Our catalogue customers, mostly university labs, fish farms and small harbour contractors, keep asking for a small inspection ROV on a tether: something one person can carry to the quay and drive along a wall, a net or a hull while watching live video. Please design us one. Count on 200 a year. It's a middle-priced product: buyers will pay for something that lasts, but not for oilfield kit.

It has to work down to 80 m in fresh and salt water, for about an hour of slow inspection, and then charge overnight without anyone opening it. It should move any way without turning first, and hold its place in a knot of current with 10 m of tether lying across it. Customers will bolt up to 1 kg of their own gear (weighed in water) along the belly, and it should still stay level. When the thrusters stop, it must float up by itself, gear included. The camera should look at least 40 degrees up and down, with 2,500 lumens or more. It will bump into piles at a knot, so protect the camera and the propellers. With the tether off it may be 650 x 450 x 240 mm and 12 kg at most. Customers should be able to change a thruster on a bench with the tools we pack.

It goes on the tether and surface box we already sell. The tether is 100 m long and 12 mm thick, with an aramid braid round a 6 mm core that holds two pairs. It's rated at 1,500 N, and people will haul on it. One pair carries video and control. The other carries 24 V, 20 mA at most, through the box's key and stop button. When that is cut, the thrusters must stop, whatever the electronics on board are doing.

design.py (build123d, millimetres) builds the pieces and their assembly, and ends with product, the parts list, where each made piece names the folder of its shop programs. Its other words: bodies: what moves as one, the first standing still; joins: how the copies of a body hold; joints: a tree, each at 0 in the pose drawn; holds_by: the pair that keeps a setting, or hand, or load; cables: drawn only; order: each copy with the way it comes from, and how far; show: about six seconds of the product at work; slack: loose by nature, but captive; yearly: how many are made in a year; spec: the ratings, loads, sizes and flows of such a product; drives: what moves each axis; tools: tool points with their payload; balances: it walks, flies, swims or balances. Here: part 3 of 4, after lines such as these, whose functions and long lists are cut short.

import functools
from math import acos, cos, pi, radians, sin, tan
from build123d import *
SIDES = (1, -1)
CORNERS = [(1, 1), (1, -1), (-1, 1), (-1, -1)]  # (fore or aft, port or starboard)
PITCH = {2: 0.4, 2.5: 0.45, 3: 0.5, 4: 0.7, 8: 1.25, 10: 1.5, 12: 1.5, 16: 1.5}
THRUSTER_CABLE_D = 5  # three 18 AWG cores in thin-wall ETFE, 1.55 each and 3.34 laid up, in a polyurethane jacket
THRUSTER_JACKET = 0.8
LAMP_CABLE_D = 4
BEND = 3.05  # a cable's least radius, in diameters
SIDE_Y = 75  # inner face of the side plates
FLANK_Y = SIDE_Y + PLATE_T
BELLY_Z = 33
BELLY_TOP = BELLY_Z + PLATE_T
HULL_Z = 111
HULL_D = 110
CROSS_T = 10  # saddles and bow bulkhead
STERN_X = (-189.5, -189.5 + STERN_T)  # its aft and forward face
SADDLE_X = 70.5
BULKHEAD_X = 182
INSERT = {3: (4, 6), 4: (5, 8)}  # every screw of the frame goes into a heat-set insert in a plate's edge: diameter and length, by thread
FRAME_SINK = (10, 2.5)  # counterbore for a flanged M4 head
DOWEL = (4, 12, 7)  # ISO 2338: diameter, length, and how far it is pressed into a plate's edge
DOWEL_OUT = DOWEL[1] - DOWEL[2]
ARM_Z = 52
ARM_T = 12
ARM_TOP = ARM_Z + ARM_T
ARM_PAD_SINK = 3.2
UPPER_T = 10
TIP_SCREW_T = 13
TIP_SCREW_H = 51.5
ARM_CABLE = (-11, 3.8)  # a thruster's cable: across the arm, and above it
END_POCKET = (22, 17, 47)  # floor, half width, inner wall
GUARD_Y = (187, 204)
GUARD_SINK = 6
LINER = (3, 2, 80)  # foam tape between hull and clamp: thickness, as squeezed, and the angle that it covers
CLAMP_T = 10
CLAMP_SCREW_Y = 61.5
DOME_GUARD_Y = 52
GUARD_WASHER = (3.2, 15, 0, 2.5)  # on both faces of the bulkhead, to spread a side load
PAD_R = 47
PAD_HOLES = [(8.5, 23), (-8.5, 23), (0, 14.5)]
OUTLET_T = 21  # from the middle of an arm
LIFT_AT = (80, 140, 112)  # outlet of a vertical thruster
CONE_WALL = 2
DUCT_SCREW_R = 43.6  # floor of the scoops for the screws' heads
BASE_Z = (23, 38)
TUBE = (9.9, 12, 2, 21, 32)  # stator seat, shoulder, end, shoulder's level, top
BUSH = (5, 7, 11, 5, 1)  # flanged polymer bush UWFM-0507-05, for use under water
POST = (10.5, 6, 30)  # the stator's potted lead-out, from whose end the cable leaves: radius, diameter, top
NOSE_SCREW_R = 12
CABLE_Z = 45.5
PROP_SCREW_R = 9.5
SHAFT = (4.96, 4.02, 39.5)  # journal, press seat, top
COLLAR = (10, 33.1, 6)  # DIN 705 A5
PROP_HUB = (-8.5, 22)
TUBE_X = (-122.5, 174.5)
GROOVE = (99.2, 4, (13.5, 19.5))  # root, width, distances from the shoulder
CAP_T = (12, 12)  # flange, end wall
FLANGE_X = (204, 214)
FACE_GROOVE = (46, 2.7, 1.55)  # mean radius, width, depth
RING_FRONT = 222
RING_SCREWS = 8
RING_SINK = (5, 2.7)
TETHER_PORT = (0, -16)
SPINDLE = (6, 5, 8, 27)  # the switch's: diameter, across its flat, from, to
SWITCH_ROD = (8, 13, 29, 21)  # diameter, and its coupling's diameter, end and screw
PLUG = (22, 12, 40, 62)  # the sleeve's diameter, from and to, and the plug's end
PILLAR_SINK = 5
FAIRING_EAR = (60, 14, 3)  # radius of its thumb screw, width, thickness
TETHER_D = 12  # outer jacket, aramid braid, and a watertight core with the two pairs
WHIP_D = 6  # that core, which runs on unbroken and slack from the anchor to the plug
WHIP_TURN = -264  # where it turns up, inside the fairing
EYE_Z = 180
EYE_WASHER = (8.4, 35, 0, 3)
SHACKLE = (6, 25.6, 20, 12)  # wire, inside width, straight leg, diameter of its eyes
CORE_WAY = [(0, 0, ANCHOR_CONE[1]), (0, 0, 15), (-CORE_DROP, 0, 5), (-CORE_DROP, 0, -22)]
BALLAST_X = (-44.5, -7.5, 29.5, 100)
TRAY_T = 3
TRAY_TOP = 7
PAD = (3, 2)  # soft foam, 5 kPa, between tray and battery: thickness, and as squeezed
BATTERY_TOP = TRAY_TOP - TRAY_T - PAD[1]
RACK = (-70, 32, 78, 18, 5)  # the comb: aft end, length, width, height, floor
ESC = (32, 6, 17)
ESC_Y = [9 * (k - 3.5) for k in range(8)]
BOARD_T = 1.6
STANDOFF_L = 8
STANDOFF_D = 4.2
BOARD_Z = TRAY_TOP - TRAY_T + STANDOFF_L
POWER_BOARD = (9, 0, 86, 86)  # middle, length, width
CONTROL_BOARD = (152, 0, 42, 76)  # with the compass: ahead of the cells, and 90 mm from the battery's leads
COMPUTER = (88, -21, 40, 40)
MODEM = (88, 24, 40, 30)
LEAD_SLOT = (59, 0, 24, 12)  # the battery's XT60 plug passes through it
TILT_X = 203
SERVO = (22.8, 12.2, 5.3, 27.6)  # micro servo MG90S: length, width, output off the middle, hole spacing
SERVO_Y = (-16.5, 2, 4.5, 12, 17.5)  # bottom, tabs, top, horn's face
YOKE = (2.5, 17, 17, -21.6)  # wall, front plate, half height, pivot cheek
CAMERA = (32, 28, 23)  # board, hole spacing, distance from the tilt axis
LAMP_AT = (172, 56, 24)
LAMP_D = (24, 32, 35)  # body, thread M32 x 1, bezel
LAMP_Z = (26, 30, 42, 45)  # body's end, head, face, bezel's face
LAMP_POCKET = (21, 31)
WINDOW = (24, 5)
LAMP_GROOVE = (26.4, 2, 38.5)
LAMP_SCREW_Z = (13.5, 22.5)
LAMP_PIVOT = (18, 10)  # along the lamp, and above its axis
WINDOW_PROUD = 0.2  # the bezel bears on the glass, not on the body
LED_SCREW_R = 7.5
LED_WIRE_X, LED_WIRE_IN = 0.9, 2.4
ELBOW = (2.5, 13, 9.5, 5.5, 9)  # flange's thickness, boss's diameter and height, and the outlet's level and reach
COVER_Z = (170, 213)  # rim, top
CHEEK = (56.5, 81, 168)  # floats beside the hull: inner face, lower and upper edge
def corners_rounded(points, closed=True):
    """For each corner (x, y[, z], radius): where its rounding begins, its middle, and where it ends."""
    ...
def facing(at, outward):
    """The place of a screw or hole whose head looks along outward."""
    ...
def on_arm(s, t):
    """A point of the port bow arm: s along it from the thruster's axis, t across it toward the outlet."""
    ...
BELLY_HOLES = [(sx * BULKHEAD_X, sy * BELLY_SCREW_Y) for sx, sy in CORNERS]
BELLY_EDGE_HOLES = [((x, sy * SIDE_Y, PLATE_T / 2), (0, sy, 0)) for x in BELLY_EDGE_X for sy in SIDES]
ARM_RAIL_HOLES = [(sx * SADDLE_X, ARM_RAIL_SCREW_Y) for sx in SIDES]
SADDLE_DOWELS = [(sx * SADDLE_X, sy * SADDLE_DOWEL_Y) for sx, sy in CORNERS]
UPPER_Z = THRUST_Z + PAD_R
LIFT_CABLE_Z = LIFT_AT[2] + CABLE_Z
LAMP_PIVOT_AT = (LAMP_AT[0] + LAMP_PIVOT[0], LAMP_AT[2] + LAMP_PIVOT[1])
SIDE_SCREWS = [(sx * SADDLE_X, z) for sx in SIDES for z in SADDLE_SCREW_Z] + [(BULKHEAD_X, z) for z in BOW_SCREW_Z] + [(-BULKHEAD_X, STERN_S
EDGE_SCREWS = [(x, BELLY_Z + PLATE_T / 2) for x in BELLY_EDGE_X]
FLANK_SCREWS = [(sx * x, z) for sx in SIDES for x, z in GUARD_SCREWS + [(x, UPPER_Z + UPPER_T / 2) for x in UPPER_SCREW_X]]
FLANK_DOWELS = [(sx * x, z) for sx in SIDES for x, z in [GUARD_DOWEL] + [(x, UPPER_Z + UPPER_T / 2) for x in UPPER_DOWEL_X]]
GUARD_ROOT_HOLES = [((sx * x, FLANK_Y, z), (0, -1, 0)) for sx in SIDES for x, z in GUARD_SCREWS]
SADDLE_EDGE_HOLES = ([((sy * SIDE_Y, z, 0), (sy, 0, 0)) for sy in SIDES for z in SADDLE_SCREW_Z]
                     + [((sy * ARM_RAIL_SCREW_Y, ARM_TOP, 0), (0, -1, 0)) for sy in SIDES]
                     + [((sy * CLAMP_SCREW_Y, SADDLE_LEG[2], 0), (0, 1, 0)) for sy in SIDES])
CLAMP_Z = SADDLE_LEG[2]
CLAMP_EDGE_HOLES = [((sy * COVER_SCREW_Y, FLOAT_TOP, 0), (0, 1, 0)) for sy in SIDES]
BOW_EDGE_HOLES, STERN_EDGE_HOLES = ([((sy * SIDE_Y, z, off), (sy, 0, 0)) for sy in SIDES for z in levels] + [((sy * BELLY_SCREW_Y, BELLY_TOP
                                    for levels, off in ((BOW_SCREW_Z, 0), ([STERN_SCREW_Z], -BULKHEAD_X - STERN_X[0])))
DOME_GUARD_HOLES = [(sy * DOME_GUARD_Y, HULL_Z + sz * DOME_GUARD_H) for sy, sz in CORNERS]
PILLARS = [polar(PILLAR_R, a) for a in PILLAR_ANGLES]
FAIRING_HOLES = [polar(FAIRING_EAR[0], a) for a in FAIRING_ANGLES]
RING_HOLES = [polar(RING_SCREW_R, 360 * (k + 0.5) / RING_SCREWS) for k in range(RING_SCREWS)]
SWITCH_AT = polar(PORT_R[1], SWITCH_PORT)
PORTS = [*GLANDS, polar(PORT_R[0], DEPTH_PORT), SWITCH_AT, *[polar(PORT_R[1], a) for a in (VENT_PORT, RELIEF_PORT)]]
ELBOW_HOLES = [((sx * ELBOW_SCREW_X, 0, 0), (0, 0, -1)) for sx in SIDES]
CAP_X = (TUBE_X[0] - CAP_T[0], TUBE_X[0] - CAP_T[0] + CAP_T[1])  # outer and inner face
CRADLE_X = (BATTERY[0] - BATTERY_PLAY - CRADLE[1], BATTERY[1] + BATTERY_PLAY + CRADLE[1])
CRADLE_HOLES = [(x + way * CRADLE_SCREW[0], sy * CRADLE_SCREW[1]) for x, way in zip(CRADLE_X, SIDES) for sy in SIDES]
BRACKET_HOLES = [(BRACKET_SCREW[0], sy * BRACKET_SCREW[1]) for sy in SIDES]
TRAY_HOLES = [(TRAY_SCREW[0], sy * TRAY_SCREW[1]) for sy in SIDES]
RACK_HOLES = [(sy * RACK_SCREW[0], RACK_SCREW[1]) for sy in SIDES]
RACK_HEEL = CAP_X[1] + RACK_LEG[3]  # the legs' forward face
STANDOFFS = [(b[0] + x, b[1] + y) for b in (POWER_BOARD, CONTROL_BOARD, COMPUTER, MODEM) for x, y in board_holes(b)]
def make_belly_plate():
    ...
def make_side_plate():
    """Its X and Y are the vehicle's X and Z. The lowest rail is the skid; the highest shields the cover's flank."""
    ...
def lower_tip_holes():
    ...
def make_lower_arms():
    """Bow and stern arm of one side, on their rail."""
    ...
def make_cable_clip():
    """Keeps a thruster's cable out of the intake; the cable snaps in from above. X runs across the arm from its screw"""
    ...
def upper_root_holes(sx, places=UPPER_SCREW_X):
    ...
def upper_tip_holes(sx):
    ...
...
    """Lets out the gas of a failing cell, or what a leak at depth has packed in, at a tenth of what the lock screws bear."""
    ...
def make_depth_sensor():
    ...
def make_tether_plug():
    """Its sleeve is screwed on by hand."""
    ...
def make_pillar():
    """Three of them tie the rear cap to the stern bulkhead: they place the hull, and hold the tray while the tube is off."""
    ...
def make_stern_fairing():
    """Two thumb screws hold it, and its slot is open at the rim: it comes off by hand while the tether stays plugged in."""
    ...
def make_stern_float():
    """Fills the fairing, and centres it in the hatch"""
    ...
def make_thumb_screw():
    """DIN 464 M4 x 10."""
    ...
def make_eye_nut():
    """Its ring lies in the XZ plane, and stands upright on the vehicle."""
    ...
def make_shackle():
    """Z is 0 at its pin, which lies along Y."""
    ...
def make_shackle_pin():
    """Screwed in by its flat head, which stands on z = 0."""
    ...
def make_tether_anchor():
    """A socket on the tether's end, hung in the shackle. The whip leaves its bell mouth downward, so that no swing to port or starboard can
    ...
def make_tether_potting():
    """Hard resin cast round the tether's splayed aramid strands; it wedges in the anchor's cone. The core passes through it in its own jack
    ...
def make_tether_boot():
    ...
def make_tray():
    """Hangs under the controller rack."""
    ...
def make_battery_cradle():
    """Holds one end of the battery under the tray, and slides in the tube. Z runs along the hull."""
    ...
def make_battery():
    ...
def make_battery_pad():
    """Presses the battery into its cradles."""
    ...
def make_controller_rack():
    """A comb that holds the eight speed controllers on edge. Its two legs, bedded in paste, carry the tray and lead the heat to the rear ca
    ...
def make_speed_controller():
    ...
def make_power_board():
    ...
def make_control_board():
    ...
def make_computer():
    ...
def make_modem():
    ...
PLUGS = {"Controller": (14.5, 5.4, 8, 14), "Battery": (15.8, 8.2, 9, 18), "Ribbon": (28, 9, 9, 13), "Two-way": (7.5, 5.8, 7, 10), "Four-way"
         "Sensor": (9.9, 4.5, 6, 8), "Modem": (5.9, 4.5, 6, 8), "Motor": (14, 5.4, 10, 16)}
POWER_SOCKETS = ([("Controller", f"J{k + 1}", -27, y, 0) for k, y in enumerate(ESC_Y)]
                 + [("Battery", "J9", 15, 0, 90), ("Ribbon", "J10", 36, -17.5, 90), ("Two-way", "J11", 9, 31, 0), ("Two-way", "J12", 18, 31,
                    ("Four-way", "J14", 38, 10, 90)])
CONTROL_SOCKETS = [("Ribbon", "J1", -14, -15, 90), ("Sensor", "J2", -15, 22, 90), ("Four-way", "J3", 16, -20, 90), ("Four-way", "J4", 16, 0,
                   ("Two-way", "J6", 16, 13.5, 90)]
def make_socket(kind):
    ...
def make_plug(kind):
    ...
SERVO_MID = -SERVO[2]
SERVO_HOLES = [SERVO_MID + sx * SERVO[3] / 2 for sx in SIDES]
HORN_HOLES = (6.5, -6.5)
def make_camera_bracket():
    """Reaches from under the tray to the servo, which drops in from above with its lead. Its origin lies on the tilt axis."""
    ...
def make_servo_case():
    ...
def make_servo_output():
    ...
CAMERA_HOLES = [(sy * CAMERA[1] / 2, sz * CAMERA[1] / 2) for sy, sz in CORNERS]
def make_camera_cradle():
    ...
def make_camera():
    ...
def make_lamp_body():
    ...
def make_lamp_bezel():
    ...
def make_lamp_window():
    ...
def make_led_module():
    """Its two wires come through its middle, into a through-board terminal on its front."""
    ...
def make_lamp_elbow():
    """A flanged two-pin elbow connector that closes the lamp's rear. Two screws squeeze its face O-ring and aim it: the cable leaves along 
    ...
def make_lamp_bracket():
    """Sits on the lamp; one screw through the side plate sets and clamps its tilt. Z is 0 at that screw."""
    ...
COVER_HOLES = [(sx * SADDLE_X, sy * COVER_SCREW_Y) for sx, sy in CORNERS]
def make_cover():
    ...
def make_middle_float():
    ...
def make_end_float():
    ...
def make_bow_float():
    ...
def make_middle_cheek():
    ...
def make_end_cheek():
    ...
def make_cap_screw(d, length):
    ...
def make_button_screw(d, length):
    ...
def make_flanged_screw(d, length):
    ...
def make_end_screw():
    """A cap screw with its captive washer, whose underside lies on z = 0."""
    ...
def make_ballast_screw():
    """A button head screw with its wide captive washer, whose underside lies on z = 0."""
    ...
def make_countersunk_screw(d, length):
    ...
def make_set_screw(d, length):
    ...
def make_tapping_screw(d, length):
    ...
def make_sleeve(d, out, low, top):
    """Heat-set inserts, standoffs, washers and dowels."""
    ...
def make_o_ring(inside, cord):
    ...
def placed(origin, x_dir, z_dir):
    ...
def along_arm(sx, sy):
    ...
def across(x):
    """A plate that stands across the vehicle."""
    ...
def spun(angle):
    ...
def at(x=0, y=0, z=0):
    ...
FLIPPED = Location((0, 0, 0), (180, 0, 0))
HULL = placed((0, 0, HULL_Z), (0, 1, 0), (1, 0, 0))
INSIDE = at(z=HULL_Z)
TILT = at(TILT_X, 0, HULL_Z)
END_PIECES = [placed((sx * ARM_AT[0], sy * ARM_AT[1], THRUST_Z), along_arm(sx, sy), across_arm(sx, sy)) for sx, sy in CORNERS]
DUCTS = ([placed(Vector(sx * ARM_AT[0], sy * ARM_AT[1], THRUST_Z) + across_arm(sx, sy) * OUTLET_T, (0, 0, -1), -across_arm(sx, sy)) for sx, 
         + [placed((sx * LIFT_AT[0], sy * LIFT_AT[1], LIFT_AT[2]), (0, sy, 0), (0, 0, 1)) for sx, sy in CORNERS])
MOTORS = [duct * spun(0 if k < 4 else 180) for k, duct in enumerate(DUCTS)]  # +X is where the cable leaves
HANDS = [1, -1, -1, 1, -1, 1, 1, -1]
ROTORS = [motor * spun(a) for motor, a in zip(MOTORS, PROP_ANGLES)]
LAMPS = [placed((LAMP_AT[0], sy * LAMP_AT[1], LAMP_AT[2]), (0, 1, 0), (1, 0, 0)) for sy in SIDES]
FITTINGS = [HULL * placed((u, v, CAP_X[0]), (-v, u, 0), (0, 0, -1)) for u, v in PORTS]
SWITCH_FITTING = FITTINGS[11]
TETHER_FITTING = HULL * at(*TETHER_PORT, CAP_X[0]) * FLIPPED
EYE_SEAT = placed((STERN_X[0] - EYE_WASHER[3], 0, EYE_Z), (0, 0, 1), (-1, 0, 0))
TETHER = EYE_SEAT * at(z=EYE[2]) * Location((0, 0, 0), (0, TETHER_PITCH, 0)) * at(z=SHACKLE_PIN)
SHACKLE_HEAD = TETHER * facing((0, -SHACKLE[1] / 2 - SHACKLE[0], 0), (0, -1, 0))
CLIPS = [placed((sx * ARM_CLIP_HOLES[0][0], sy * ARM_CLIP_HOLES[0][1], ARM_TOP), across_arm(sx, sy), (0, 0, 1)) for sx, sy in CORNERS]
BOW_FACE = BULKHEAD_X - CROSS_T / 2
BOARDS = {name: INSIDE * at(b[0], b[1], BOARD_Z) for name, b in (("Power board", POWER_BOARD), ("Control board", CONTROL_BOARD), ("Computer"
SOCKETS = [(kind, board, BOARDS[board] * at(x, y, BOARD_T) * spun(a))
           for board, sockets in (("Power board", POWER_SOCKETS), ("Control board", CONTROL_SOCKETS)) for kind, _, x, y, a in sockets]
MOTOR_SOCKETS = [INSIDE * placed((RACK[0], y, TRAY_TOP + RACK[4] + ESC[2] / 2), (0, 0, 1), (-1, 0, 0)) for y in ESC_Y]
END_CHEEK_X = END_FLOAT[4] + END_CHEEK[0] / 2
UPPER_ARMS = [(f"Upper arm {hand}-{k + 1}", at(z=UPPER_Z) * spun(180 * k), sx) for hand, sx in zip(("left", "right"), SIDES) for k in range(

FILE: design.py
# By thread: each plate that has inserts, its place, and its holes.
INSERT_PLATES = {
    4: [*[(f"{name}-{k + 1}", across(sx * SADDLE_X), holes) for name, holes in (("Saddle", SADDLE_EDGE_HOLES), ("Hull clamp", CLAMP_EDGE_HOLES)) for k, sx in enumerate(SIDES)],
        ("Bow bulkhead-1", across(BULKHEAD_X), BOW_EDGE_HOLES), ("Stern bulkhead-1", across(STERN_X[0]), STERN_EDGE_HOLES),
        *[(f"Guard-{k + 1}", spun(180 * k), GUARD_ROOT_HOLES) for k in range(2)], *[(name, place, upper_root_holes(sx)) for name, place, sx in UPPER_ARMS]],
    3: [("Belly plate-1", at(z=BELLY_Z), BELLY_EDGE_HOLES), *[(f"Lower arms-{k + 1}", at(z=ARM_Z) * spun(180 * k), lower_tip_holes()) for k in range(2)],
        *[(name, place, upper_tip_holes(sx)) for name, place, sx in UPPER_ARMS]]}
INSERTS = {d: [(plate, place * facing(*hole)) for plate, place, holes in plates for hole in holes] for d, plates in INSERT_PLATES.items()}
FRAME_SCREWS = {"Belly screw": (4, 12), "Side screw": (4, 16), "Edge screw": (3, 14), "Flank screw": (4, 16), "Rail screw": (4, 16), "Clamp screw": (4, 16), "Cover screw": (4, 10),
                "Lamp pivot screw": (4, 14)}  # flanged: thread, length


def beside_hull(x):
    return [spun(a) * placed((x, CHEEK[0], 0), (-1, 0, 0), (0, 1, 0)) for a in (0, 180)]


def sockets_of(kind):
    return [place for k, _, place in SOCKETS if k == kind]


if __name__ == "__main__":
    side_plate, lower_arms, guard, end_piece = make_side_plate(), make_lower_arms(), make_guard(), make_end_piece()
    upper_left, upper_right, saddle, clamp = make_upper_arm_left(), make_upper_arm_right(), make_saddle(), make_hull_clamp()
    dome_guard, end_float, ballast, cradle = make_dome_guard(), make_end_float(), make_ballast(), make_battery_cradle()
    duct, motor_base, nose_cone, rotor_base, shaft = make_duct(), make_motor_base(), make_nose_cone(), make_rotor_base(), make_shaft()
    right_propeller, left_propeller = make_right_propeller(), make_left_propeller()
    stator, magnet_ring, bush, collar = make_stator(), make_magnet_ring(), make_bush(), make_collar()
    lamp_body, bezel, window, led, elbow, lamp_bracket = make_lamp_body(), make_lamp_bezel(), make_lamp_window(), make_led_module(), make_lamp_elbow(), make_lamp_bracket()
    penetrator, lamp_penetrator, controller = make_penetrator(), make_lamp_penetrator(), make_speed_controller()
    socket, plug = functools.cache(make_socket), functools.cache(make_plug)
    clip, pillar, thumb_screw, middle_cheek, end_cheek = make_cable_clip(), make_pillar(), make_thumb_screw(), make_middle_cheek(), make_end_cheek()
    cap, button, sunk, tapping, grub = (functools.cache(f) for f in (make_cap_screw, make_button_screw, make_countersunk_screw, make_tapping_screw, make_set_screw))
    sleeve, o_ring = functools.cache(make_sleeve), functools.cache(make_o_ring)
    flanged = {name: make_flanged_screw(*size) for name, size in FRAME_SCREWS.items()}
    insert = {d: sleeve(d, out, -length, 0) for d, (out, length) in INSERT.items()}
    end_screw, ballast_screw, liner = make_end_screw(), make_ballast_screw(), make_clamp_liner()

    assembly = Compound(children=[
        at(z=BELLY_Z) * make_belly_plate(),  # Belly plate-1
        *[placed((0, y, 0), (1, 0, 0), (0, -1, 0)) * side_plate for y in (FLANK_Y, -SIDE_Y)],  # Side plate
        *[at(z=ARM_Z) * spun(a) * lower_arms for a in (0, 180)],  # Lower arms
        *[at(z=UPPER_Z) * spun(a) * upper_left for a in (0, 180)],  # Upper arm left
        *[at(z=UPPER_Z) * spun(a) * upper_right for a in (0, 180)],  # Upper arm right
        *[place * end_piece for place in END_PIECES],  # End piece
        *[spun(a) * guard for a in (0, 180)],  # Guard
        *[across(sx * SADDLE_X) * saddle for sx in SIDES],  # Saddle
        *[across(sx * SADDLE_X) * clamp for sx in SIDES],  # Hull clamp
        *[HULL * at(z=sx * SADDLE_X) * spun(90 - LINER[2] / 2) * liner for sx in SIDES],  # Clamp liner
        across(BULKHEAD_X) * make_bow_bulkhead(),  # Bow bulkhead-1
        across(STERN_X[0]) * make_stern_bulkhead(),  # Stern bulkhead-1
        *[placed((0, sy * DOME_GUARD_Y, HULL_Z), (1, 0, 0), (0, -1, 0)) * dome_guard for sy in SIDES],  # Dome guard
        *[at(x, 0, BELLY_TOP) * ballast for x in BALLAST_X],  # Ballast
        make_cover(),  # Cover-1
        make_middle_float(),  # Middle float-1
        *[spun(a) * end_float for a in (0, 180)],  # End float
        make_bow_float(),  # Bow float-1
        *[place * middle_cheek for place in beside_hull(0)],  # Middle cheek
        *[place * end_cheek for sx in SIDES for place in beside_hull(sx * END_CHEEK_X)],  # End cheek
        HULL * make_stern_fairing(),  # Stern fairing-1
        HULL * make_stern_float(),  # Stern float-1

        EYE_SEAT * make_eye_nut(),  # Eye nut-1
        *[facing((x, 0, EYE_Z), (-way, 0, 0)) * sleeve(*EYE_WASHER) for x, way in zip(STERN_X, SIDES)],  # Eye washer
        facing((STERN_X[1] + EYE_WASHER[3], 0, EYE_Z), (1, 0, 0)) * button(8, 35),  # Eye bolt-1
        TETHER * make_shackle(),  # Shackle-1
        SHACKLE_HEAD * make_shackle_pin(),  # Shackle pin-1
        TETHER * make_tether_anchor(),  # Tether anchor-1
        TETHER * make_tether_potting(),  # Tether potting-1
        TETHER * make_tether_boot(),  # Tether boot-1
        TETHER_FITTING * make_tether_plug(),  # Tether plug-1

        *[at(x, y, BELLY_TOP - DOWEL_OUT) * sleeve(0, DOWEL[0], 0, DOWEL[1]) for x, y in SADDLE_DOWELS],  # Saddle dowel
        *[facing((x, sy * (FLANK_Y - DOWEL_OUT), z), (0, sy, 0)) * sleeve(0, DOWEL[0], 0, DOWEL[1]) for sy in SIDES for x, z in FLANK_DOWELS],  # Flank dowel
        *[place * insert[4] for _, place in INSERTS[4]],  # Frame insert M4
        *[place * insert[3] for _, place in INSERTS[3]],  # Frame insert M3
        *[facing((x, y, BELLY_Z + FRAME_SINK[1]), (0, 0, -1)) * flanged["Belly screw"] for x, y in BELLY_HOLES],  # Belly screw
        *[facing((x, sy * FLANK_Y, z), (0, sy, 0)) * flanged["Side screw"] for sy in SIDES for x, z in SIDE_SCREWS],  # Side screw
        *[facing((x, sy * FLANK_Y, z), (0, sy, 0)) * flanged["Edge screw"] for sy in SIDES for x, z in EDGE_SCREWS],  # Edge screw
        *[facing((x, sy * SIDE_Y, z), (0, -sy, 0)) * flanged["Flank screw"] for sy in SIDES for x, z in FLANK_SCREWS],  # Flank screw
        *[facing((x, sy * y, ARM_Z + FRAME_SINK[1]), (0, 0, -1)) * flanged["Rail screw"] for sy in SIDES for x, y in ARM_RAIL_HOLES],  # Rail screw
        *[p * facing((END_POCKET[0], sy * TIP_SCREW_H, sz * TIP_SCREW_T), (1, 0, 0)) * end_screw for p in END_PIECES for sy, sz in CORNERS],  # End screw
        *[facing((sx * SADDLE_X, sy * CLAMP_SCREW_Y, CLAMP_Z + CLAMP_T), (0, 0, 1)) * flanged["Clamp screw"] for sx, sy in CORNERS],  # Clamp screw
        *[at(x, y, COVER_Z[1]) * flanged["Cover screw"] for x, y in COVER_HOLES],  # Cover screw
        *[facing((BULKHEAD_X + way * CROSS_T / 2, y, z), (way, 0, 0)) * sleeve(*GUARD_WASHER) for way in SIDES for y, z in DOME_GUARD_HOLES],  # Dome guard washer
        *[facing((BOW_FACE - GUARD_WASHER[3], y, z), (-1, 0, 0)) * button(3, 20) for y, z in DOME_GUARD_HOLES],  # Dome guard screw
        *[at(x, 0, BELLY_Z) * FLIPPED * ballast_screw for x in BALLAST_X],  # Ballast screw
        *[HULL * at(x, y, STERN_X[0]) * FLIPPED * sleeve(4, 5, -6, 0) for x, y in FAIRING_HOLES],  # Fairing insert
        *[HULL * at(x, y, STERN_X[0] - FAIRING_EAR[2]) * FLIPPED * thumb_screw for x, y in FAIRING_HOLES],  # Fairing screw
        *[HULL * at(x, y, CAP_X[0]) * FLIPPED * pillar for x, y in PILLARS],  # Pillar
        *[HULL * at(x, y, STERN_X[0] + PILLAR_SINK) * FLIPPED * cap(4, 22) for x, y in PILLARS],  # Pillar screw
        *[p * clip for p in CLIPS],  # Cable clip
        *[p * at(z=ARM_PAD_SINK - ARM_T) * FLIPPED * tapping(2.9, 16) for p in CLIPS],  # Clip screw

        *[p * duct for p in DUCTS],  # Duct
        *[p * facing((PAD_R, y, z), (1, 0, 0)) * sleeve(3, 4, -5, 0) for p in DUCTS for y, z in PAD_HOLES],  # Pad insert
        *[p * facing((PAD_R + UPPER_T - ARM_PAD_SINK, y, z), (1, 0, 0)) * cap(3, 12) for p in DUCTS[:4] for y, z in PAD_HOLES],  # Arm thruster screw
        *[p * facing((GUARD_Y[1] - LIFT_AT[1] - GUARD_SINK, y, z), (1, 0, 0)) * cap(3, 16) for p in DUCTS[4:] for y, z in PAD_HOLES],  # Guard thruster screw
        *[p * screw * button(2.5, 8) for p in DUCTS for screw in duct_screws(DUCT_SCREW_R)],  # Duct screw
        *[p * motor_base for p in MOTORS],  # Motor base
        *[p * stator for p in MOTORS],  # Stator
        *[p * end * bush for p in MOTORS for end in (at(z=TUBE[4] + BUSH[4]), at(z=TUBE[2] - BUSH[4]) * FLIPPED)],  # Bush
        *[p * nose_cone for p in MOTORS],  # Nose cone
        *[p * at(0, sy * NOSE_SCREW_R, BASE_Z[1] + CONE_WALL) * tapping(2.2, 8) for p in MOTORS for sy in SIDES],  # Nose screw
        *[p * rotor_base for p in ROTORS],  # Rotor base
        *[p * shaft for p in ROTORS],  # Shaft
        *[p * magnet_ring for p in ROTORS],  # Magnet ring
        *[p * at(z=COLLAR[1]) * collar for p in MOTORS],  # Collar
        *[p * facing((-SHAFT[0] / 2 - 3, 0, COLLAR[1] + COLLAR[2] / 2), (-1, 0, 0)) * grub(3, 3) for p in MOTORS],  # Collar screw
        *[p * right_propeller for p, hand in zip(ROTORS, HANDS) if hand > 0],  # Right propeller
        *[p * left_propeller for p, hand in zip(ROTORS, HANDS) if hand < 0],  # Left propeller
        *[p * at(sx * PROP_SCREW_R, 0, PROP_HUB[0]) * FLIPPED * button(3, 6) for p in ROTORS for sx in SIDES],  # Propeller screw

        HULL * make_hull_tube(),  # Hull tube-1
        HULL * make_rear_cap(),  # Rear cap-1
        HULL * make_front_flange(),  # Front flange-1
        HULL * make_dome(),  # Dome-1
        HULL * make_dome_ring(),  # Dome ring-1
        *[HULL * at(z=x + way * (s + GROOVE[1] / 2)) * o_ring(99, 3) for x, way in zip(TUBE_X, SIDES) for s in GROOVE[2]],  # Hull O-ring
        HULL * at(z=FLANGE_X[1] - FACE_GROOVE[2] / 2) * o_ring(90, 2),  # Dome O-ring-1
        *[HULL * p * sunk(3, 6) for x in LOCK_X for p in lock_places(x, LOCK_HEAD_R)],  # Lock screw
        *[HULL * at(x, y, RING_FRONT - RING_SINK[1]) * cap(2.5, 10) for x, y in RING_HOLES],  # Ring screw
        *[p * penetrator for p in FITTINGS[:8]],  # Thruster penetrator
        *[p * lamp_penetrator for p in FITTINGS[8:10]],  # Lamp penetrator
        FITTINGS[10] * make_depth_sensor(),  # Depth sensor-1
        SWITCH_FITTING * make_main_switch(),  # Main switch-1
        SWITCH_FITTING * make_switch_spindle(),  # Switch spindle-1
        SWITCH_FITTING * make_switch_rod(),  # Switch rod-1
        SWITCH_FITTING * facing((SPINDLE[1] - SPINDLE[0] / 2 + 6.5, 0, SWITCH_ROD[3]), (1, 0, 0)) * tapping(2.2, 6.5),  # Rod screw-1
        FITTINGS[12] * make_vent_plug(),  # Vent plug-1
        FITTINGS[13] * make_relief_valve(),  # Relief valve-1
        TETHER_FITTING * make_tether_connector(),  # Tether connector-1
        *[p * at(z=0.575) * o_ring(10.5, 1.5) for p in FITTINGS],  # Port O-ring
        TETHER_FITTING * at(z=0.575) * o_ring(12.5, 1.5),  # Tether O-ring-1

        INSIDE * make_tray(),  # Tray-1
        *[INSIDE * at(x, y, TRAY_TOP - TRAY_T) * FLIPPED * cap(3, 8) for x, y in TRAY_HOLES],  # Tray screw
        *[INSIDE * at(x, y, TRAY_TOP - TRAY_T) * sleeve(3, STANDOFF_D, 0, STANDOFF_L) for x, y in STANDOFFS],  # Standoff
        *[INSIDE * at(x, y, BOARD_Z + BOARD_T) * button(3, 6) for x, y in STANDOFFS],  # Board screw
        INSIDE * at(z=TRAY_TOP - TRAY_T - PAD[0]) * make_battery_pad(),  # Battery pad-1
        INSIDE * make_battery(),  # Battery-1
        *[placed((x, 0, HULL_Z), (0, way, 0), (way, 0, 0)) * cradle for x, way in zip(CRADLE_X, SIDES)],  # Battery cradle
        *[INSIDE * at(x, y, TRAY_TOP + (RACK[4] if x < 0 else 0)) * tapping(2.9, 16) for x, y in CRADLE_HOLES],  # Cradle screw
        INSIDE * at(z=TRAY_TOP) * make_controller_rack(),  # Controller rack-1
        *[HULL * at(x, y, RACK_HEEL) * cap(4, 35) for x, y in RACK_HOLES],  # Rack screw
        *[INSIDE * at(RACK[0], y, TRAY_TOP + RACK[4]) * controller for y in ESC_Y],  # Speed controller
        *[p * socket("Motor") for p in MOTOR_SOCKETS],  # Motor socket
        *[p * plug("Motor") for p in MOTOR_SOCKETS],  # Motor plug
        BOARDS["Power board"] * make_power_board(),  # Power board-1
        BOARDS["Control board"] * make_control_board(),  # Control board-1
        BOARDS["Computer"] * make_computer(),  # Computer-1
        BOARDS["Modem"] * make_modem(),  # Modem-1
        *[p * socket("Controller") for p in sockets_of("Controller")],  # Controller socket
        *[p * plug("Controller") for p in sockets_of("Controller")],  # Controller plug
        *[p * socket("Battery") for p in sockets_of("Battery")],  # Battery socket
        *[p * plug("Battery") for p in sockets_of("Battery")],  # Battery plug
        *[p * socket("Ribbon") for p in sockets_of("Ribbon")],  # Ribbon socket
        *[p * plug("Ribbon") for p in sockets_of("Ribbon")],  # Ribbon plug
        *[p * socket("Two-way") for p in sockets_of("Two-way")],  # Two-way socket
        *[p * plug("Two-way") for p in sockets_of("Two-way")],  # Two-way plug
        *[p * socket("Four-way") for p in sockets_of("Four-way")],  # Four-way socket
        *[p * plug("Four-way") for p in sockets_of("Four-way")],  # Four-way plug
        *[p * socket("Sensor") for p in sockets_of("Sensor")],  # Sensor socket
        *[p * plug("Sensor") for p in sockets_of("Sensor")],  # Sensor plug
        *[p * socket("Modem") for p in sockets_of("Modem")],  # Modem socket
        *[p * plug("Modem") for p in sockets_of("Modem")],  # Modem plug

        TILT * make_camera_bracket(),  # Camera bracket-1
        *[INSIDE * at(x, y, TRAY_TOP) * tapping(2.9, 9.5) for x, y in BRACKET_HOLES],  # Bracket screw
        TILT * make_servo_case(),  # Servo case-1
        TILT * make_servo_output(),  # Servo output-1
        *[TILT * facing((x, SERVO_Y[2], 0), (0, 1, 0)) * tapping(2.2, 8) for x in SERVO_HOLES],  # Servo screw
        TILT * make_camera_cradle(),  # Camera cradle-1
        *[TILT * facing((0, SERVO_Y[4] + YOKE[0], z), (0, 1, 0)) * cap(2, 5) for z in HORN_HOLES],  # Horn screw
        TILT * facing((0, SERVO_Y[0] - 0.5, 0), (0, -1, 0)) * sleeve(0, 3, 0, 8),  # Tilt pin-1
        TILT * make_camera(),  # Camera-1
        *[TILT * facing((CAMERA[2] + BOARD_T, y, z), (1, 0, 0)) * tapping(2.2, 6.5) for y, z in CAMERA_HOLES],  # Camera screw

        *[p * lamp_body for p in LAMPS],  # Lamp body
        *[p * bezel for p in LAMPS],  # Lamp bezel
        *[p * at(z=LAMP_Z[2] + WINDOW_PROUD - WINDOW[1]) * window for p in LAMPS],  # Lamp window
        *[p * at(z=LAMP_GROOVE[2] + LAMP_GROOVE[1] / 2) * o_ring(23.5, 1.5) for p in LAMPS],  # Window O-ring
        *[p * at(z=LAMP_POCKET[1]) * led for p in LAMPS],  # LED module
        *[p * at(sx * LED_SCREW_R, 0, LAMP_POCKET[1] + BOARD_T) * cap(2, 5) for p in LAMPS for sx in SIDES],  # LED screw
        *[p * elbow for p in LAMPS],  # Lamp elbow
        *[p * at(z=-0.575) * o_ring(8.5, 1.5) for p in LAMPS],  # Elbow O-ring
        *[p * facing(*hole) * at(z=ELBOW[0]) * cap(2.5, 8) for p in LAMPS for hole in ELBOW_HOLES],  # Elbow screw
        *[p * at(z=LAMP_PIVOT[0]) * Location((0, 0, 0), (0, 90 - 90 * sy, 0)) * lamp_bracket for p, sy in zip(LAMPS, SIDES)],  # Lamp bracket
        *[p * facing((0, LAMP_D[0] / 2 + 3, z), (0, 1, 0)) * button(3, 8) for p in LAMPS for z in LAMP_SCREW_Z],  # Lamp screw
        *[facing((LAMP_PIVOT_AT[0], sy * SIDE_Y, LAMP_PIVOT_AT[1]), (0, sy, 0)) * sleeve(4, 5, -6, 0) for sy in SIDES],  # Lamp insert
        *[facing((LAMP_PIVOT_AT[0], sy * FLANK_Y, LAMP_PIVOT_AT[1]), (0, sy, 0)) * flanged["Lamp pivot screw"] for sy in SIDES],  # Lamp pivot screw
    ])


# ---------------------------------------------------------------- cables
TURN_X = (-166.5, -163)  # where the thrusters' and the lamps' cables turn into the rear cap


def cable(d, corners, finish="black rubber", end="frame", bend=BEND, begin="frame", held=0):
    """A cable through corners, each rounded to so many diameters. held: how many points before its end go with that end's body."""
    spots = [Vector(p) for p in corners]
    bends = corners_rounded([(*p, bend * d) for p in spots], closed=False)
    ways = [tuple((b - a).normalized()) for a, b in zip(spots, spots[1:])]
    through = [[begin, tuple(spots[0]), ways[0]]]
    for (start, _, stop), way_in, way_out in zip(bends[1:-1], ways, ways[1:]):
        if (start - Vector(through[-1][1])).length > 1.5:
            through.append(["frame", tuple(start), way_in])
        through.append(["frame", tuple(stop), way_out])
    if (spots[-1] - Vector(through[-1][1])).length < 1.5 or end != "frame" and not held:
        through.pop()
    for point in through[len(through) - held:]:
        point[0] = end
    return {"d": d, "finish": finish, "through": through + [[end, tuple(spots[-1]), ways[-1]]]}


def spot(place, x=0, y=0, z=0):
    return (place * at(x, y, z)).position


def into_port(k):
    u, v = PORTS[k]
    return [(TURN_X[k >= 8], u, HULL_Z + v), (CAP_X[1], u, HULL_Z + v)]


def thruster_cable(k):
    sx, sy = CORNERS[k % 4]
    lead_out = [spot(MOTORS[k], POST[0], 0, z) for z in (POST[2], CABLE_Z)]
    if k >= 4:
        y = sy * (47 if sx > 0 else 53)
        return cable(THRUSTER_CABLE_D, [*lead_out, (sx * LIFT_AT[0], y, LIFT_CABLE_Z), (TURN_X[0], y, LIFT_CABLE_Z), *into_port(k)])
    inlet, t, level = OUTLET_T - CABLE_Z, ARM_CABLE[0], ARM_TOP + ARM_CABLE[1]
    arm = [(sx * x, sy * y, level) for x, y in (on_arm(0, inlet), on_arm(-30, inlet), on_arm(-69, t), on_arm(-118 if sx > 0 else -97, t))]
    rail = [(110, sy * 57.5, 72.5), (TURN_X[0], sy * 57.5, 72.5)] if sx > 0 else []
    return cable(THRUSTER_CABLE_D, [*lead_out, *arm, *rail, *into_port(k)])


def lamp_cable(k):
    y = SIDES[k] * 52.5
    return cable(LAMP_CABLE_D, [spot(LAMPS[k], 0, ELBOW[4], -ELBOW[3]), (LAMP_AT[0] - ELBOW[3], y, 76), (TURN_X[1], y, 76), *into_port(8 + k)])


def lead(d, finish, *corners, end="frame"):
    """A lead inside the hull; heights are above its axis."""
    return cable(d, [(x, y, z + HULL_Z) for x, y, z in corners], finish, end)


def down_to(reference, board, height):
    """The last two corners of a lead that comes down into a plug."""
    size, sockets = (POWER_BOARD, POWER_SOCKETS) if board == "power" else (CONTROL_BOARD, CONTROL_SOCKETS)
    kind, _, x, y, _ = next(s for s in sockets if s[1] == reference)
    return [(size[0] + x, size[1] + y, z) for z in (height, BOARD_Z + BOARD_T + PLUGS[kind][3])]


def from_port(port, y, z, x=CAP_X[1] + 9):
    """The first corners of a lead that rises from a port and runs forward over the controllers."""
    return [(CAP_X[1], *port), (x, *port), (x, y, z)]


def beside_rack(k):
    """The first corners of a lamp's lead, which passes under the rack's leg and then beside the comb."""
    (u, v), y = PORTS[8 + k], SIDES[k] * 45
    return [(CAP_X[1], u, v), (-104, u, v), (-89, y, -4), (-89, y, 18), (-4, 0.96 * y, 18)]


def up_from(board, x, y, height, to):
    return [(board[0] + x, board[1] + y, z) for z in (BOARD_Z + BOARD_T + height, to)]


ESC_OF_MOTOR = [5, 2, 4, 3, 6, 1, 7, 0]
PAIR = ((1, "red plastic"), (-1, "black plastic"))
ESC_Z = TRAY_TOP + RACK[4]
MOTOR_PLUG_X = RACK[0] - PLUGS["Motor"][3]
SERVO_WAY = [(TILT_X + SERVO_MID - SERVO[0] / 2, -11.5, 1), (TILT_X - 21, -11.5, 1), (TILT_X - 21, -11.5, 14), (180, -2, 29)]
TETHER_WAY = [spot(TETHER, *CORE_WAY[0]), spot(TETHER, z=157), (-472, -11, 264), (-538, -50, 256), (-588, -121, 242), (-594, -214, 232)]
WHIP_WAY = [spot(TETHER_FITTING, z=PLUG[3]), spot(HULL, *TETHER_PORT, WHIP_TURN), *[spot(TETHER, *p) for p in CORE_WAY[::-1]]]

# Supply rails
#   Pack, 21.6 V (18 to 25.2), 12 Ah, 60 A peak: battery with protection board -> two 12 AWG wires, twisted -> XT60 -> J9 of the power board; its thermistor -> J6 of the control board.
#   Drive rail, 21.6 V: shunt -> 60 A fuse -> four P-channel transistors with a soft start, on only while the controller says "enable" and the stop relay is pulled in. The controller holds the current
#     that the shunt measures to 37 A (800 W), turns it down as the pack passes 50 C (450 W can be drawn until it is empty), and drops "enable" when the link is silent for 1 s.
#   Stop loop, 24 V 8 mA, limited to 20: the surface box's own supply -> its key switch and stop button, in series -> a pair of the tether -> J14 -> the coil of the stop relay.
#     Nothing on board can feed that coil, so key, button or a cut stop thrusters and lamps, even with water across the pair. The controller reports the drive rail's voltage.
#   Logic, 5 V 2 A: from the pack, ahead of the main fuse -> resetting fuse -> main switch -> step-down converter -> ribbon -> control board (3.3 V), computer, modem, servo, depth sensor.
#     The switch's knob stands out of the stern fairing. With it off nothing draws current, and the tether's socket is dead.
#   Charge, 25.2 V 3 A, 4 hours: on deck, the charger's 2 m lead in place of the tether's plug -> J14 -> fuse -> blocking diode -> pack. The hull stays shut, and the relief valve guards it.
#     The hull is left under a light vacuum, which the controller checks before it says "enable".
# Thrusters 1 to 8: one 30 A sensorless controller each (7 A rated, 12 A peak; XT30 2+2 plug for supply and signal) -> keyed three-way plug -> penetrator -> 3 x 18 AWG cable (14 A) -> stator.
#   They have no brakes or encoders. A cable's crimped contacts pass frame and gland one behind the other, and then click into its plug; each gland's nut is tightened as its cable goes in, through the hatch.
# Lamps, 2 x 15 W: drive rail -> a 2 A fuse and a dimming transistor each -> J11, J12 -> penetrator -> two-core cable -> LED module.
# Main switch -> J13 of the power board. Depth sensor (I2C) -> J2, computer (supply, serial) -> J3, tilt servo -> J4, modem supply -> J5 of the control board.
# Camera -> USB -> computer -> Ethernet -> modem -> the tether's other pair. The inertial unit and the humidity (leak) sensor are on the control board; the compass is corrected by the measured current.
CABLES = [
    cable(TETHER_D, TETHER_WAY, bend=12, begin="tether end"),
    cable(WHIP_D, WHIP_WAY, end="tether end", held=5),
    *[thruster_cable(k) for k in range(8)],
    *[lamp_cable(k) for k in range(2)],
    *[cable(1.4, [spot(p, sx * LED_WIRE_X, 0, z) for z in (-2, LAMP_POCKET[1] + BOARD_T + LED_WIRE_IN)], finish) for p in LAMPS for sx, finish in PAIR],
    *[lead(THRUSTER_CABLE_D - 2 * THRUSTER_JACKET, "blue plastic", (CAP_X[1], *PORTS[k]), (CAP_X[1] + 10, *PORTS[k]), *[(x, ESC_Y[n], ESC_Z + ESC[2] / 2) for x in (MOTOR_PLUG_X - 10, MOTOR_PLUG_X)])
      for k, n in enumerate(ESC_OF_MOTOR)],
    *[lead(2.4, "red plastic", (RACK[0] + 26, y, ESC_Z + ESC[2]), (RACK[0] + 26, y, 36.5), *down_to(f"J{n + 1}", "power", 36.5)) for n, y in enumerate(ESC_Y)],
    *[lead(3.6, finish, (LEAD_SLOT[0], 1.85 * sy, BATTERY_TOP), (LEAD_SLOT[0], 1.85 * sy, 43), *[(x, 1.85 * sy, z) for x, _, z in down_to("J9", "power", 43)]) for sy, finish in PAIR],
    lead(1.4, "white plastic", (LEAD_SLOT[0], 7, BATTERY_TOP), (LEAD_SLOT[0], 7, 29), (125, 7, 29), *down_to("J6", "control", 29)),
    lead(1, "grey plastic", *down_to("J10", "power", 33)[::-1], (65, -24, 33), (105, -24, 33), *down_to("J1", "control", 33)),
    lead(2.2, "white plastic", *beside_rack(0), (8, 39, 31), *down_to("J11", "power", 31)),
    lead(2.2, "white plastic", *beside_rack(1), (8, -34, 33), (12, 18, 33), *down_to("J12", "power", 33)),
    *[lead(1.4, finish, *from_port((SWITCH_AT[0] + 0.8 * dy, SWITCH_AT[1]), 11 + 0.8 * dy, 41, CAP_X[1] + 5), (10 - 0.4 * dy, 11 + 0.8 * dy, 41), (24 - 0.8 * dy, 26 + 0.8 * dy, 38),
           *[(x, y + 0.8 * dy, z) for x, y, z in down_to("J13", "power", 36)]) for dy, finish in PAIR],
    lead(2.4, "grey plastic", *from_port((TETHER_PORT[0] + 1.5, TETHER_PORT[1]), 6, 42), (10, 6, 42), *down_to("J14", "power", 40)),
    lead(2, "green plastic", *from_port((TETHER_PORT[0] - 1.5, TETHER_PORT[1]), -5, 42), (-90, -5, 42), (-60, -5, 47.5), (40, -5, 47.5), (62, 12, 47), *up_from(MODEM, -15, -3, 8, 40)[::-1]),
    lead(2, "yellow plastic", (CAP_X[1], *PORTS[10]), (-100, *PORTS[10]), (-80, 0, 46), (-50, 9, 46), (45, 9, 46), (60, 16, 41), (100, 14, 44), *down_to("J2", "control", 38)),
    lead(1.6, "red plastic", *down_to("J5", "control", 30)[::-1], (140, 28, 30), *up_from(MODEM, -15, 3, 8, 30)[::-1]),
    lead(2, "black plastic", *down_to("J3", "control", 31)[::-1], (140, -28, 31), *up_from(COMPUTER, -9, -12, 7, 31)[::-1]),
    lead(3, "blue plastic", *up_from(COMPUTER, -9, 3, 13, 39), *up_from(MODEM, 13, 0, 7, 39)[::-1]),
    *[lead(1, finish, *[(x, y + dy, z) for x, y, z in SERVO_WAY + down_to("J4", "control", 29)]) for dy, finish in ((-1.1, "brown plastic"), (0, "red plastic"), (1.1, "orange plastic"))],
    lead(2.4, "black plastic", (COMPUTER[0] + 20, COMPUTER[1] + 6, 20), (116, -15, 20), (122, -7, 35), (150, 24, 35), (180, -7, 35), (203, 0, 31), (TILT_X + CAMERA[2] + 3, 0, 31),
         (TILT_X + CAMERA[2] + 3, 0, CAMERA[0] / 2), end="camera"),  # its bow over the control board pays out as the camera looks down
]


# ---------------------------------------------------------------- order of assembly
def copies(name, first, last=None):
    return [f"{name}-{k}" for k in range(first, (last or first) + 1)]


def nth(name, k, each=1):
    """The copies of a piece that belong to unit k, counted from 0."""
    return copies(name, k * each + 1, (k + 1) * each)


def put(names, way=None, travel=None):
    names = [names] if isinstance(names, str) else names
    return {"put": names, "from": [round(v, 5) for v in way], "travel": travel} if way else {"put": names}


def group(name, *steps):
    return {"group": name, "steps": list(steps)}


def aim(place, x=0, y=0, z=0):
    return tuple(spot(place, x, y, z) - place.position)


def propeller_of(k):
    return f"{'Right' if HANDS[k] > 0 else 'Left'} propeller-{HANDS[:k + 1].count(HANDS[k])}"


FORE, AFT, PORT, STARBOARD, ABOVE, BELOW = (1, 0, 0), (-1, 0, 0), (0, 1, 0), (0, -1, 0), (0, 0, 1), (0, 0, -1)
FLANKS = (PORT, STARBOARD)
FRAME_INSERTS = [(f"Frame insert M{d}-{k + 1}", plate, place) for d, inserts in INSERTS.items() for k, (plate, place) in enumerate(inserts)]


def with_inserts(plate):
    """A plate, and then its inserts."""
    return [put(plate), *[put(name, aim(place, z=1), 10) for name, on, place in FRAME_INSERTS if on == plate]]


def thruster_steps(k):
    inlet, outlet = aim(DUCTS[k], z=1), aim(DUCTS[k], z=-1)
    return [
        group(f"rotor {k + 1}", put(nth("Rotor base", k)), put(nth("Shaft", k), inlet, 10), put(nth("Magnet ring", k), inlet, 46), put(propeller_of(k), outlet, 32),
              put(nth("Propeller screw", k, 2), outlet, 10)),
        group(f"motor {k + 1}", put(nth("Motor base", k)), put(nth("Stator", k), outlet, 46), put(nth("Bush", k, 2)[0], inlet, 12), put(nth("Bush", k, 2)[1], outlet, 8),
              put(f"@rotor {k + 1}", outlet, 42), put(nth("Collar", k), inlet, 15), put(nth("Collar screw", k), aim(MOTORS[k], x=-1), 20),
              put(nth("Nose cone", k), inlet, 12), put(nth("Nose screw", k, 2), inlet, 24)),
        group(f"thruster {k + 1}", put(nth("Duct", k)), put(nth("Pad insert", k, 3), aim(DUCTS[k], x=1), 8), put(f"@motor {k + 1}", inlet, 50),
              *[put(name, aim(DUCTS[k] * place, z=1), 12) for name, place in zip(nth("Duct screw", k, 4), duct_screws(DUCT_SCREW_R))]),
    ]


def lamp_steps(k):
    ahead, behind, top = aim(LAMPS[k], z=1), aim(LAMPS[k], z=-1), aim(LAMPS[k], y=1)
    return [
        group(f"lamp bracket {k + 1}", put(nth("Lamp bracket", k)), put(nth("Lamp insert", k), FLANKS[k], 8)),
        group(f"lamp {k + 1}", put(nth("Lamp body", k)), put(nth("Elbow O-ring", k), behind, 5), put(nth("Lamp elbow", k), behind, 10), put(nth("Elbow screw", k, 2), behind, 16),
              put(nth("LED module", k), ahead, 15), put(nth("LED screw", k, 2), ahead, 18), put(nth("Window O-ring", k), ahead, 6), put(nth("Lamp window", k), ahead, 8),
              put(nth("Lamp bezel", k), ahead, 14), put(f"@lamp bracket {k + 1}", top, 15), put(nth("Lamp screw", k, 2), top, 10)),
    ]


def lock_steps(end):
    return [put(name, aim(HULL * place, z=1), 8) for name, place in zip(nth("Lock screw", end, 3), lock_places(0, HULL_D / 2))]


def side_screws(k, bow):
    """The screws of one side plate that go into the bow bulkhead, or all its others."""
    return [name for name, (x, _) in zip(nth("Side screw", k, len(SIDE_SCREWS)), SIDE_SCREWS) if (x == BULKHEAD_X) == bow]


def flank(name, places, k, part):
    """The screws or dowels of side k that belong to one of its parts: "Guard", or the bow (1) or stern (-1) upper arm."""
    return [copy for copy, (x, z) in zip(nth(name, k, len(places)), places) if ("Guard" if z < UPPER_Z else 1 if x > 0 else -1) == part]


def upper_arm_of(k, end):
    return f"Upper arm {'left' if end == SIDES[k] else 'right'}-{k + 1}"


def side_steps(k):
    """The upper arms are screwed to their side plate on the bench."""
    inside = FLANKS[1 - k]
    parts = {"Guard": f"Guard-{k + 1}", **{end: upper_arm_of(k, end) for end in SIDES}}
    return [*[group(name.lower(), *with_inserts(name), put(flank("Flank dowel", FLANK_DOWELS, k, part), inside, 10)) for part, name in parts.items()],
            group(f"side {k + 1}", put(nth("Side plate", k)),
                  *[step for end in SIDES for step in (put(f"@{parts[end].lower()}", FLANKS[k], 20), put(flank("Flank screw", FLANK_SCREWS, k, end), inside, 22))])]


FITTING_NAMES = (copies("Thruster penetrator", 1, 8) + copies("Lamp penetrator", 1, 2)
                 + ["Depth sensor-1", "Vent plug-1", "Relief valve-1", "Tether connector-1"])
CHEEKS = {"Middle cheek-1": "Middle float-1", "Middle cheek-2": "Middle float-1", "End cheek-1": "End float-1", "End cheek-2": "End float-2",
          "End cheek-3": "End float-2", "End cheek-4": "End float-1"}
CONNECTORS = [(kind, board, [s[0] for s in SOCKETS[:k + 1]].count(kind)) for k, (kind, board, _) in enumerate(SOCKETS)]

ORDER = [
    *[step for k in range(8) for step in thruster_steps(k)],
    *[step for k in range(2) for step in lamp_steps(k)],
    group("rear cap", put("Rear cap-1"), put("Hull O-ring-1", FORE, 16), put("Hull O-ring-2", FORE, 10), put(copies("Port O-ring", 1, len(PORTS)) + ["Tether O-ring-1"], AFT, 5),
          put(FITTING_NAMES, AFT, 16), put(["Main switch-1", "Switch spindle-1"], AFT, 16), put("Switch rod-1", AFT, 16), put("Rod screw-1", aim(SWITCH_FITTING, x=1), 10),
          put(copies("Pillar", 1, 3), AFT, 10), put("Controller rack-1", FORE, 30), put(copies("Rack screw", 1, 2), FORE, 38)),
    group("nose", put("Front flange-1"), put("Hull O-ring-3", AFT, 16), put("Hull O-ring-4", AFT, 10), put("Dome O-ring-1", FORE, 5), put("Dome-1", FORE, 10),
          put("Dome ring-1", FORE, 55), put(copies("Ring screw", 1, RING_SCREWS), FORE, 15)),
    group("pack", put("Battery-1"), put("Battery cradle-1", AFT, 18), put("Battery cradle-2", FORE, 18)),
    group("camera head", put("Camera bracket-1"), put(["Servo case-1", "Servo output-1"], ABOVE, 20), put(copies("Servo screw", 1, 2), PORT, 12), put("Camera cradle-1", FORE, 22),
          put(copies("Horn screw", 1, 2), PORT, 8), put("Tilt pin-1", STARBOARD, 10), put("Camera-1", FORE, 8), put(copies("Camera screw", 1, 4), FORE, 10)),
    *[group(name.lower(), put(f"{name}-1"), put([f"{kind} socket-{n}" for kind, board, n in CONNECTORS if board == name], ABOVE, 8)) for name in ("Power board", "Control board")],
    *[group(f"controller {k + 1}", put(nth("Speed controller", k)), put(nth("Motor socket", k), AFT, 5)) for k in range(8)],
    group("tray", put("Tray-1"), put(copies("Standoff", 1, len(STANDOFFS)), BELOW, 10), put("Battery pad-1", BELOW, 10)),

    group("electronics", put("@rear cap"), put("@tray", BELOW, 30), put(copies("Tray screw", 1, 2), BELOW, 12), put("@pack", BELOW, 20), put(copies("Cradle screw", 1, 4), ABOVE, 20),
          *[put(f"@controller {k + 1}", ABOVE, 18) for k in range(8)], put(copies("Motor plug", 1, 8), AFT, 9),
          put("@camera head", BELOW, 20), put(copies("Bracket screw", 1, 2), ABOVE, 20), put("@power board", ABOVE, 20), put("@control board", ABOVE, 20),
          put(["Computer-1", "Modem-1"], ABOVE, 20), put(copies("Board screw", 1, len(STANDOFFS)), ABOVE, 20), put([f"{kind} plug-{n}" for kind, _, n in CONNECTORS], ABOVE, 12)),
    group("bow", *with_inserts("Bow bulkhead-1")),
    group("hull", put("Hull tube-1"), put("@nose", FORE, 30), *lock_steps(1), put("@bow", AFT, 360), put(copies("Clamp liner", 1, 2), ABOVE, 20),
          *[put(nth("Dome guard washer", k, 2), out, 35) for k, out in enumerate(FLANKS)], put(copies("Dome guard", 1, 2), FORE, 85),
          put(copies("Dome guard washer", 5, 8), AFT, 5), put(copies("Dome guard screw", 1, 4), AFT, 22)),
    group("stern", *with_inserts("Stern bulkhead-1"), put(copies("Fairing insert", 1, 2), AFT, 8), put("Eye washer-1", AFT, 5), put("Eye washer-2", FORE, 5),
          put("Eye bolt-1", FORE, 38), put("Eye nut-1", AFT, 12)),
    group("fairing", put("Stern fairing-1"), put("Stern float-1", FORE, 75)),
    group("tether", put("Tether anchor-1"), {"put": ["Tether potting-1"], "in_place": "poured"}, put("Tether boot-1", aim(TETHER, z=1), 12)),
    *[group(f"arms {k + 1}", *with_inserts(f"Lower arms-{k + 1}"), put([f"Cable clip-{k + 1}", f"Cable clip-{k + 3}"], ABOVE, 12),
            put([f"Clip screw-{k + 1}", f"Clip screw-{k + 3}"], BELOW, 22)) for k in range(2)],
    *[group(f"saddle {k + 1}", *with_inserts(f"Saddle-{k + 1}"), put(nth("Saddle dowel", k, 2), BELOW, 10)) for k in range(2)],
    *[group(f"clamp {k + 1}", *with_inserts(f"Hull clamp-{k + 1}")) for k in range(2)],
    *[step for k in range(2) for step in side_steps(k)],
    group("top", put("Cover-1"), put(["Middle float-1", "End float-1", "End float-2"], BELOW, 45), put("Bow float-1", BELOW, 40), put(list(CHEEKS), BELOW, 25)),
    *with_inserts("Belly plate-1"), put("@saddle 1", ABOVE, 20), put("@saddle 2", ABOVE, 20), put("@stern", ABOVE, 20), put(nth("Belly screw", 1, 2), BELOW, 20),
    *[step for k, out in enumerate(FLANKS) for step in (
        put(f"@side {k + 1}", out, 20), put(side_screws(k, False) + nth("Edge screw", k, 2), out, 24), put(f"@arms {k + 1}", out, 45), put(nth("Rail screw", k, 2), BELOW, 26),
        put(f"@guard-{k + 1}", out, 20), put(flank("Flank screw", FLANK_SCREWS, k, "Guard"), FLANKS[1 - k], 22), put(f"@lamp {k + 1}", BELOW, 45), put(nth("Lamp pivot screw", k), out, 16))],
    put("@electronics", FORE, 540), put(copies("Pillar screw", 1, 3), AFT, 30),
    *[step for k, corner in enumerate(CORNERS) for step in (
        put(f"@thruster {k + 1}", tuple(along_arm(*corner)), 70), put(nth("Arm thruster screw", k, 3), BELOW, 18),
        put(nth("End piece", k), tuple(along_arm(*corner)), 35), put(nth("End screw", k, 4), tuple(along_arm(*corner)), 30),
        put(f"@thruster {k + 5}", ABOVE, 85), put(nth("Guard thruster screw", k, 3), (0, corner[1], 0), 25))],
    # The cables are connected and tried with the tray in the open. For repair the tube comes off forward with its bulkhead; thrusters and cables stay.
    put("@hull", FORE, 440), *lock_steps(0), put(nth("Belly screw", 0, 2), BELOW, 20), *[put(side_screws(k, True), out, 24) for k, out in enumerate(FLANKS)],
    put("@clamp 1", ABOVE, 30), put("@clamp 2", ABOVE, 30), put(copies("Clamp screw", 1, 4), ABOVE, 25),
    put("@top", ABOVE, 135), put(copies("Cover screw", 1, 4), ABOVE, 16),
    put(copies("Ballast", 1, len(BALLAST_X)), PORT, 125), put(copies("Ballast screw", 1, len(BALLAST_X)), BELOW, 20),
    # The shackle stays on its eye. From here on all is done by hand, and undone to charge or to put the vehicle away.
    {**put("Shackle-1", STARBOARD, 45), "turn": {"at": tuple(spot(TETHER, z=-SHACKLE[2])), "axis": aim(TETHER, x=1), "angle": -90}},
    put("Tether plug-1", AFT, 50), put("@fairing", AFT, 105), put(copies("Fairing screw", 1, 2), AFT, 14), put("@tether", aim(TETHER, z=1), 20), put("Shackle pin-1", STARBOARD, 42),
]


# ---------------------------------------------------------------- product
def made(name, material, finish, **more):
    return {name: {"folder": name.lower().replace(" ", "_"), "material": material, "finish": finish, **more}}


def bought(name, what, material, finish, grams, **more):
    return {name: {"bought": what, "material": material, "finish": finish, "grams": grams, **more}}


def thread(male, d, start, stop, pitch=None):
    return {"male": male, "d": d, "pitch": pitch or PITCH[d], "from": start, "to": stop}


FRAME_BLACK = "#23272c plastic"
THRUSTER_BLACK = "#17191c plastic"
ANODISED = "#1b1d20 anodised"
PORT_THREAD = [thread(True, 10, (0, 0, 0), (0, 0, -CAP_T[1]))]
# The screws of frame, ballast, propellers, collars, ducts, pads, lamps and the eye have a locking patch of nylon; those in aluminium go in with marine anti-seize.
# Those of frame and ballast are tightened to 0.5 N m (M4) and 0.25 N m (M3), which leaves under 15 MPa beneath their flanges and washers.
STAINLESS = {
    **{f"Frame insert M{d}": f"INSERT M{d}x{length}" for d, (_, length) in INSERT.items()},
    "Dome guard screw": "ISO7380 M3x20", "Eye bolt": "ISO7380 M8x35", "Saddle dowel": "ISO2338 4x12", "Elbow screw": "ISO4762 M2.5x8", "Rod screw": "TAPPING 2.2x6.5",
    "Flank dowel": "ISO2338 4x12", "Pillar screw": "ISO4762 M4x22", "Clip screw": "TAPPING 2.9x16", "Arm thruster screw": "ISO4762 M3x12", "Rack screw": "ISO4762 M4x35",
    "Guard thruster screw": "ISO4762 M3x16", "Duct screw": "ISO7380 M2.5x8", "Nose screw": "TAPPING 2.2x8", "Collar screw": "ISO4026 M3x3",
    "Propeller screw": "ISO7380 M3x6", "Lock screw": "ISO10642 M3x6", "Ring screw": "ISO4762 M2.5x10", "Tray screw": "ISO4762 M3x8", "Standoff": "STANDOFF M3x8",
    "Board screw": "ISO7380 M3x6", "Cradle screw": "TAPPING 2.9x16", "Bracket screw": "TAPPING 2.9x9.5", "Servo screw": "TAPPING 2.2x8", "Horn screw": "ISO4762 M2x5",
    "Tilt pin": "ISO2338 3x8", "Camera screw": "TAPPING 2.2x6.5", "LED screw": "ISO4762 M2x5", "Lamp screw": "ISO7380 M3x8",
}
FLANGED_GRAMS = {(3, 14): 0.9, (4, 10): 1.5, (4, 12): 1.7, (4, 14): 1.8, (4, 16): 2}
O_RINGS = {"Hull O-ring": "99x3", "Dome O-ring": "90x2", "Port O-ring": "10.5x1.5", "Tether O-ring": "12.5x1.5", "Window O-ring": "23.5x1.5", "Elbow O-ring": "8.5x1.5"}
CONNECTOR_TYPES = {"Controller": ("XT30 2+2, 15 A, 30 A peak", "yellow plastic", 1.6), "Battery": ("XT60, 60 A", "yellow plastic", 3.5), "Ribbon": ("IDC 16-way, 1 A", "black plastic", 1.5),
                   "Two-way": ("JST XH 2-way, 3 A", "white plastic", 0.3), "Four-way": ("JST XH 4-way, 3 A", "white plastic", 0.5),
                   "Sensor": ("JST PH 4-way, 2 A", "white plastic", 0.3), "Modem": ("JST PH 2-way, 2 A", "white plastic", 0.2),
                   "Motor": ("3-way with crimp contacts, 4.2 mm pitch, 13 A", "black plastic", 1.2)}
MOTOR = "frameless brushless outrunner motor 2716, 9 slots 12 poles, potted, 180 rpm/V, 22 V 150 W"
SHACKLE_UNIT = "wide D-shackle 6 mm with screw pin, stainless, 4 kN working load"
SWITCH_UNIT = "sealed rotary bulkhead switch M10 with 6 mm spindle, two detents at 90 degrees, 120 V 5 A"
BLACKENED = "#1c1c1e steel"
SERVO_UNIT = "micro servo MG90S 5 V, metal gears 250:1, potentiometer, 0.2 N m"
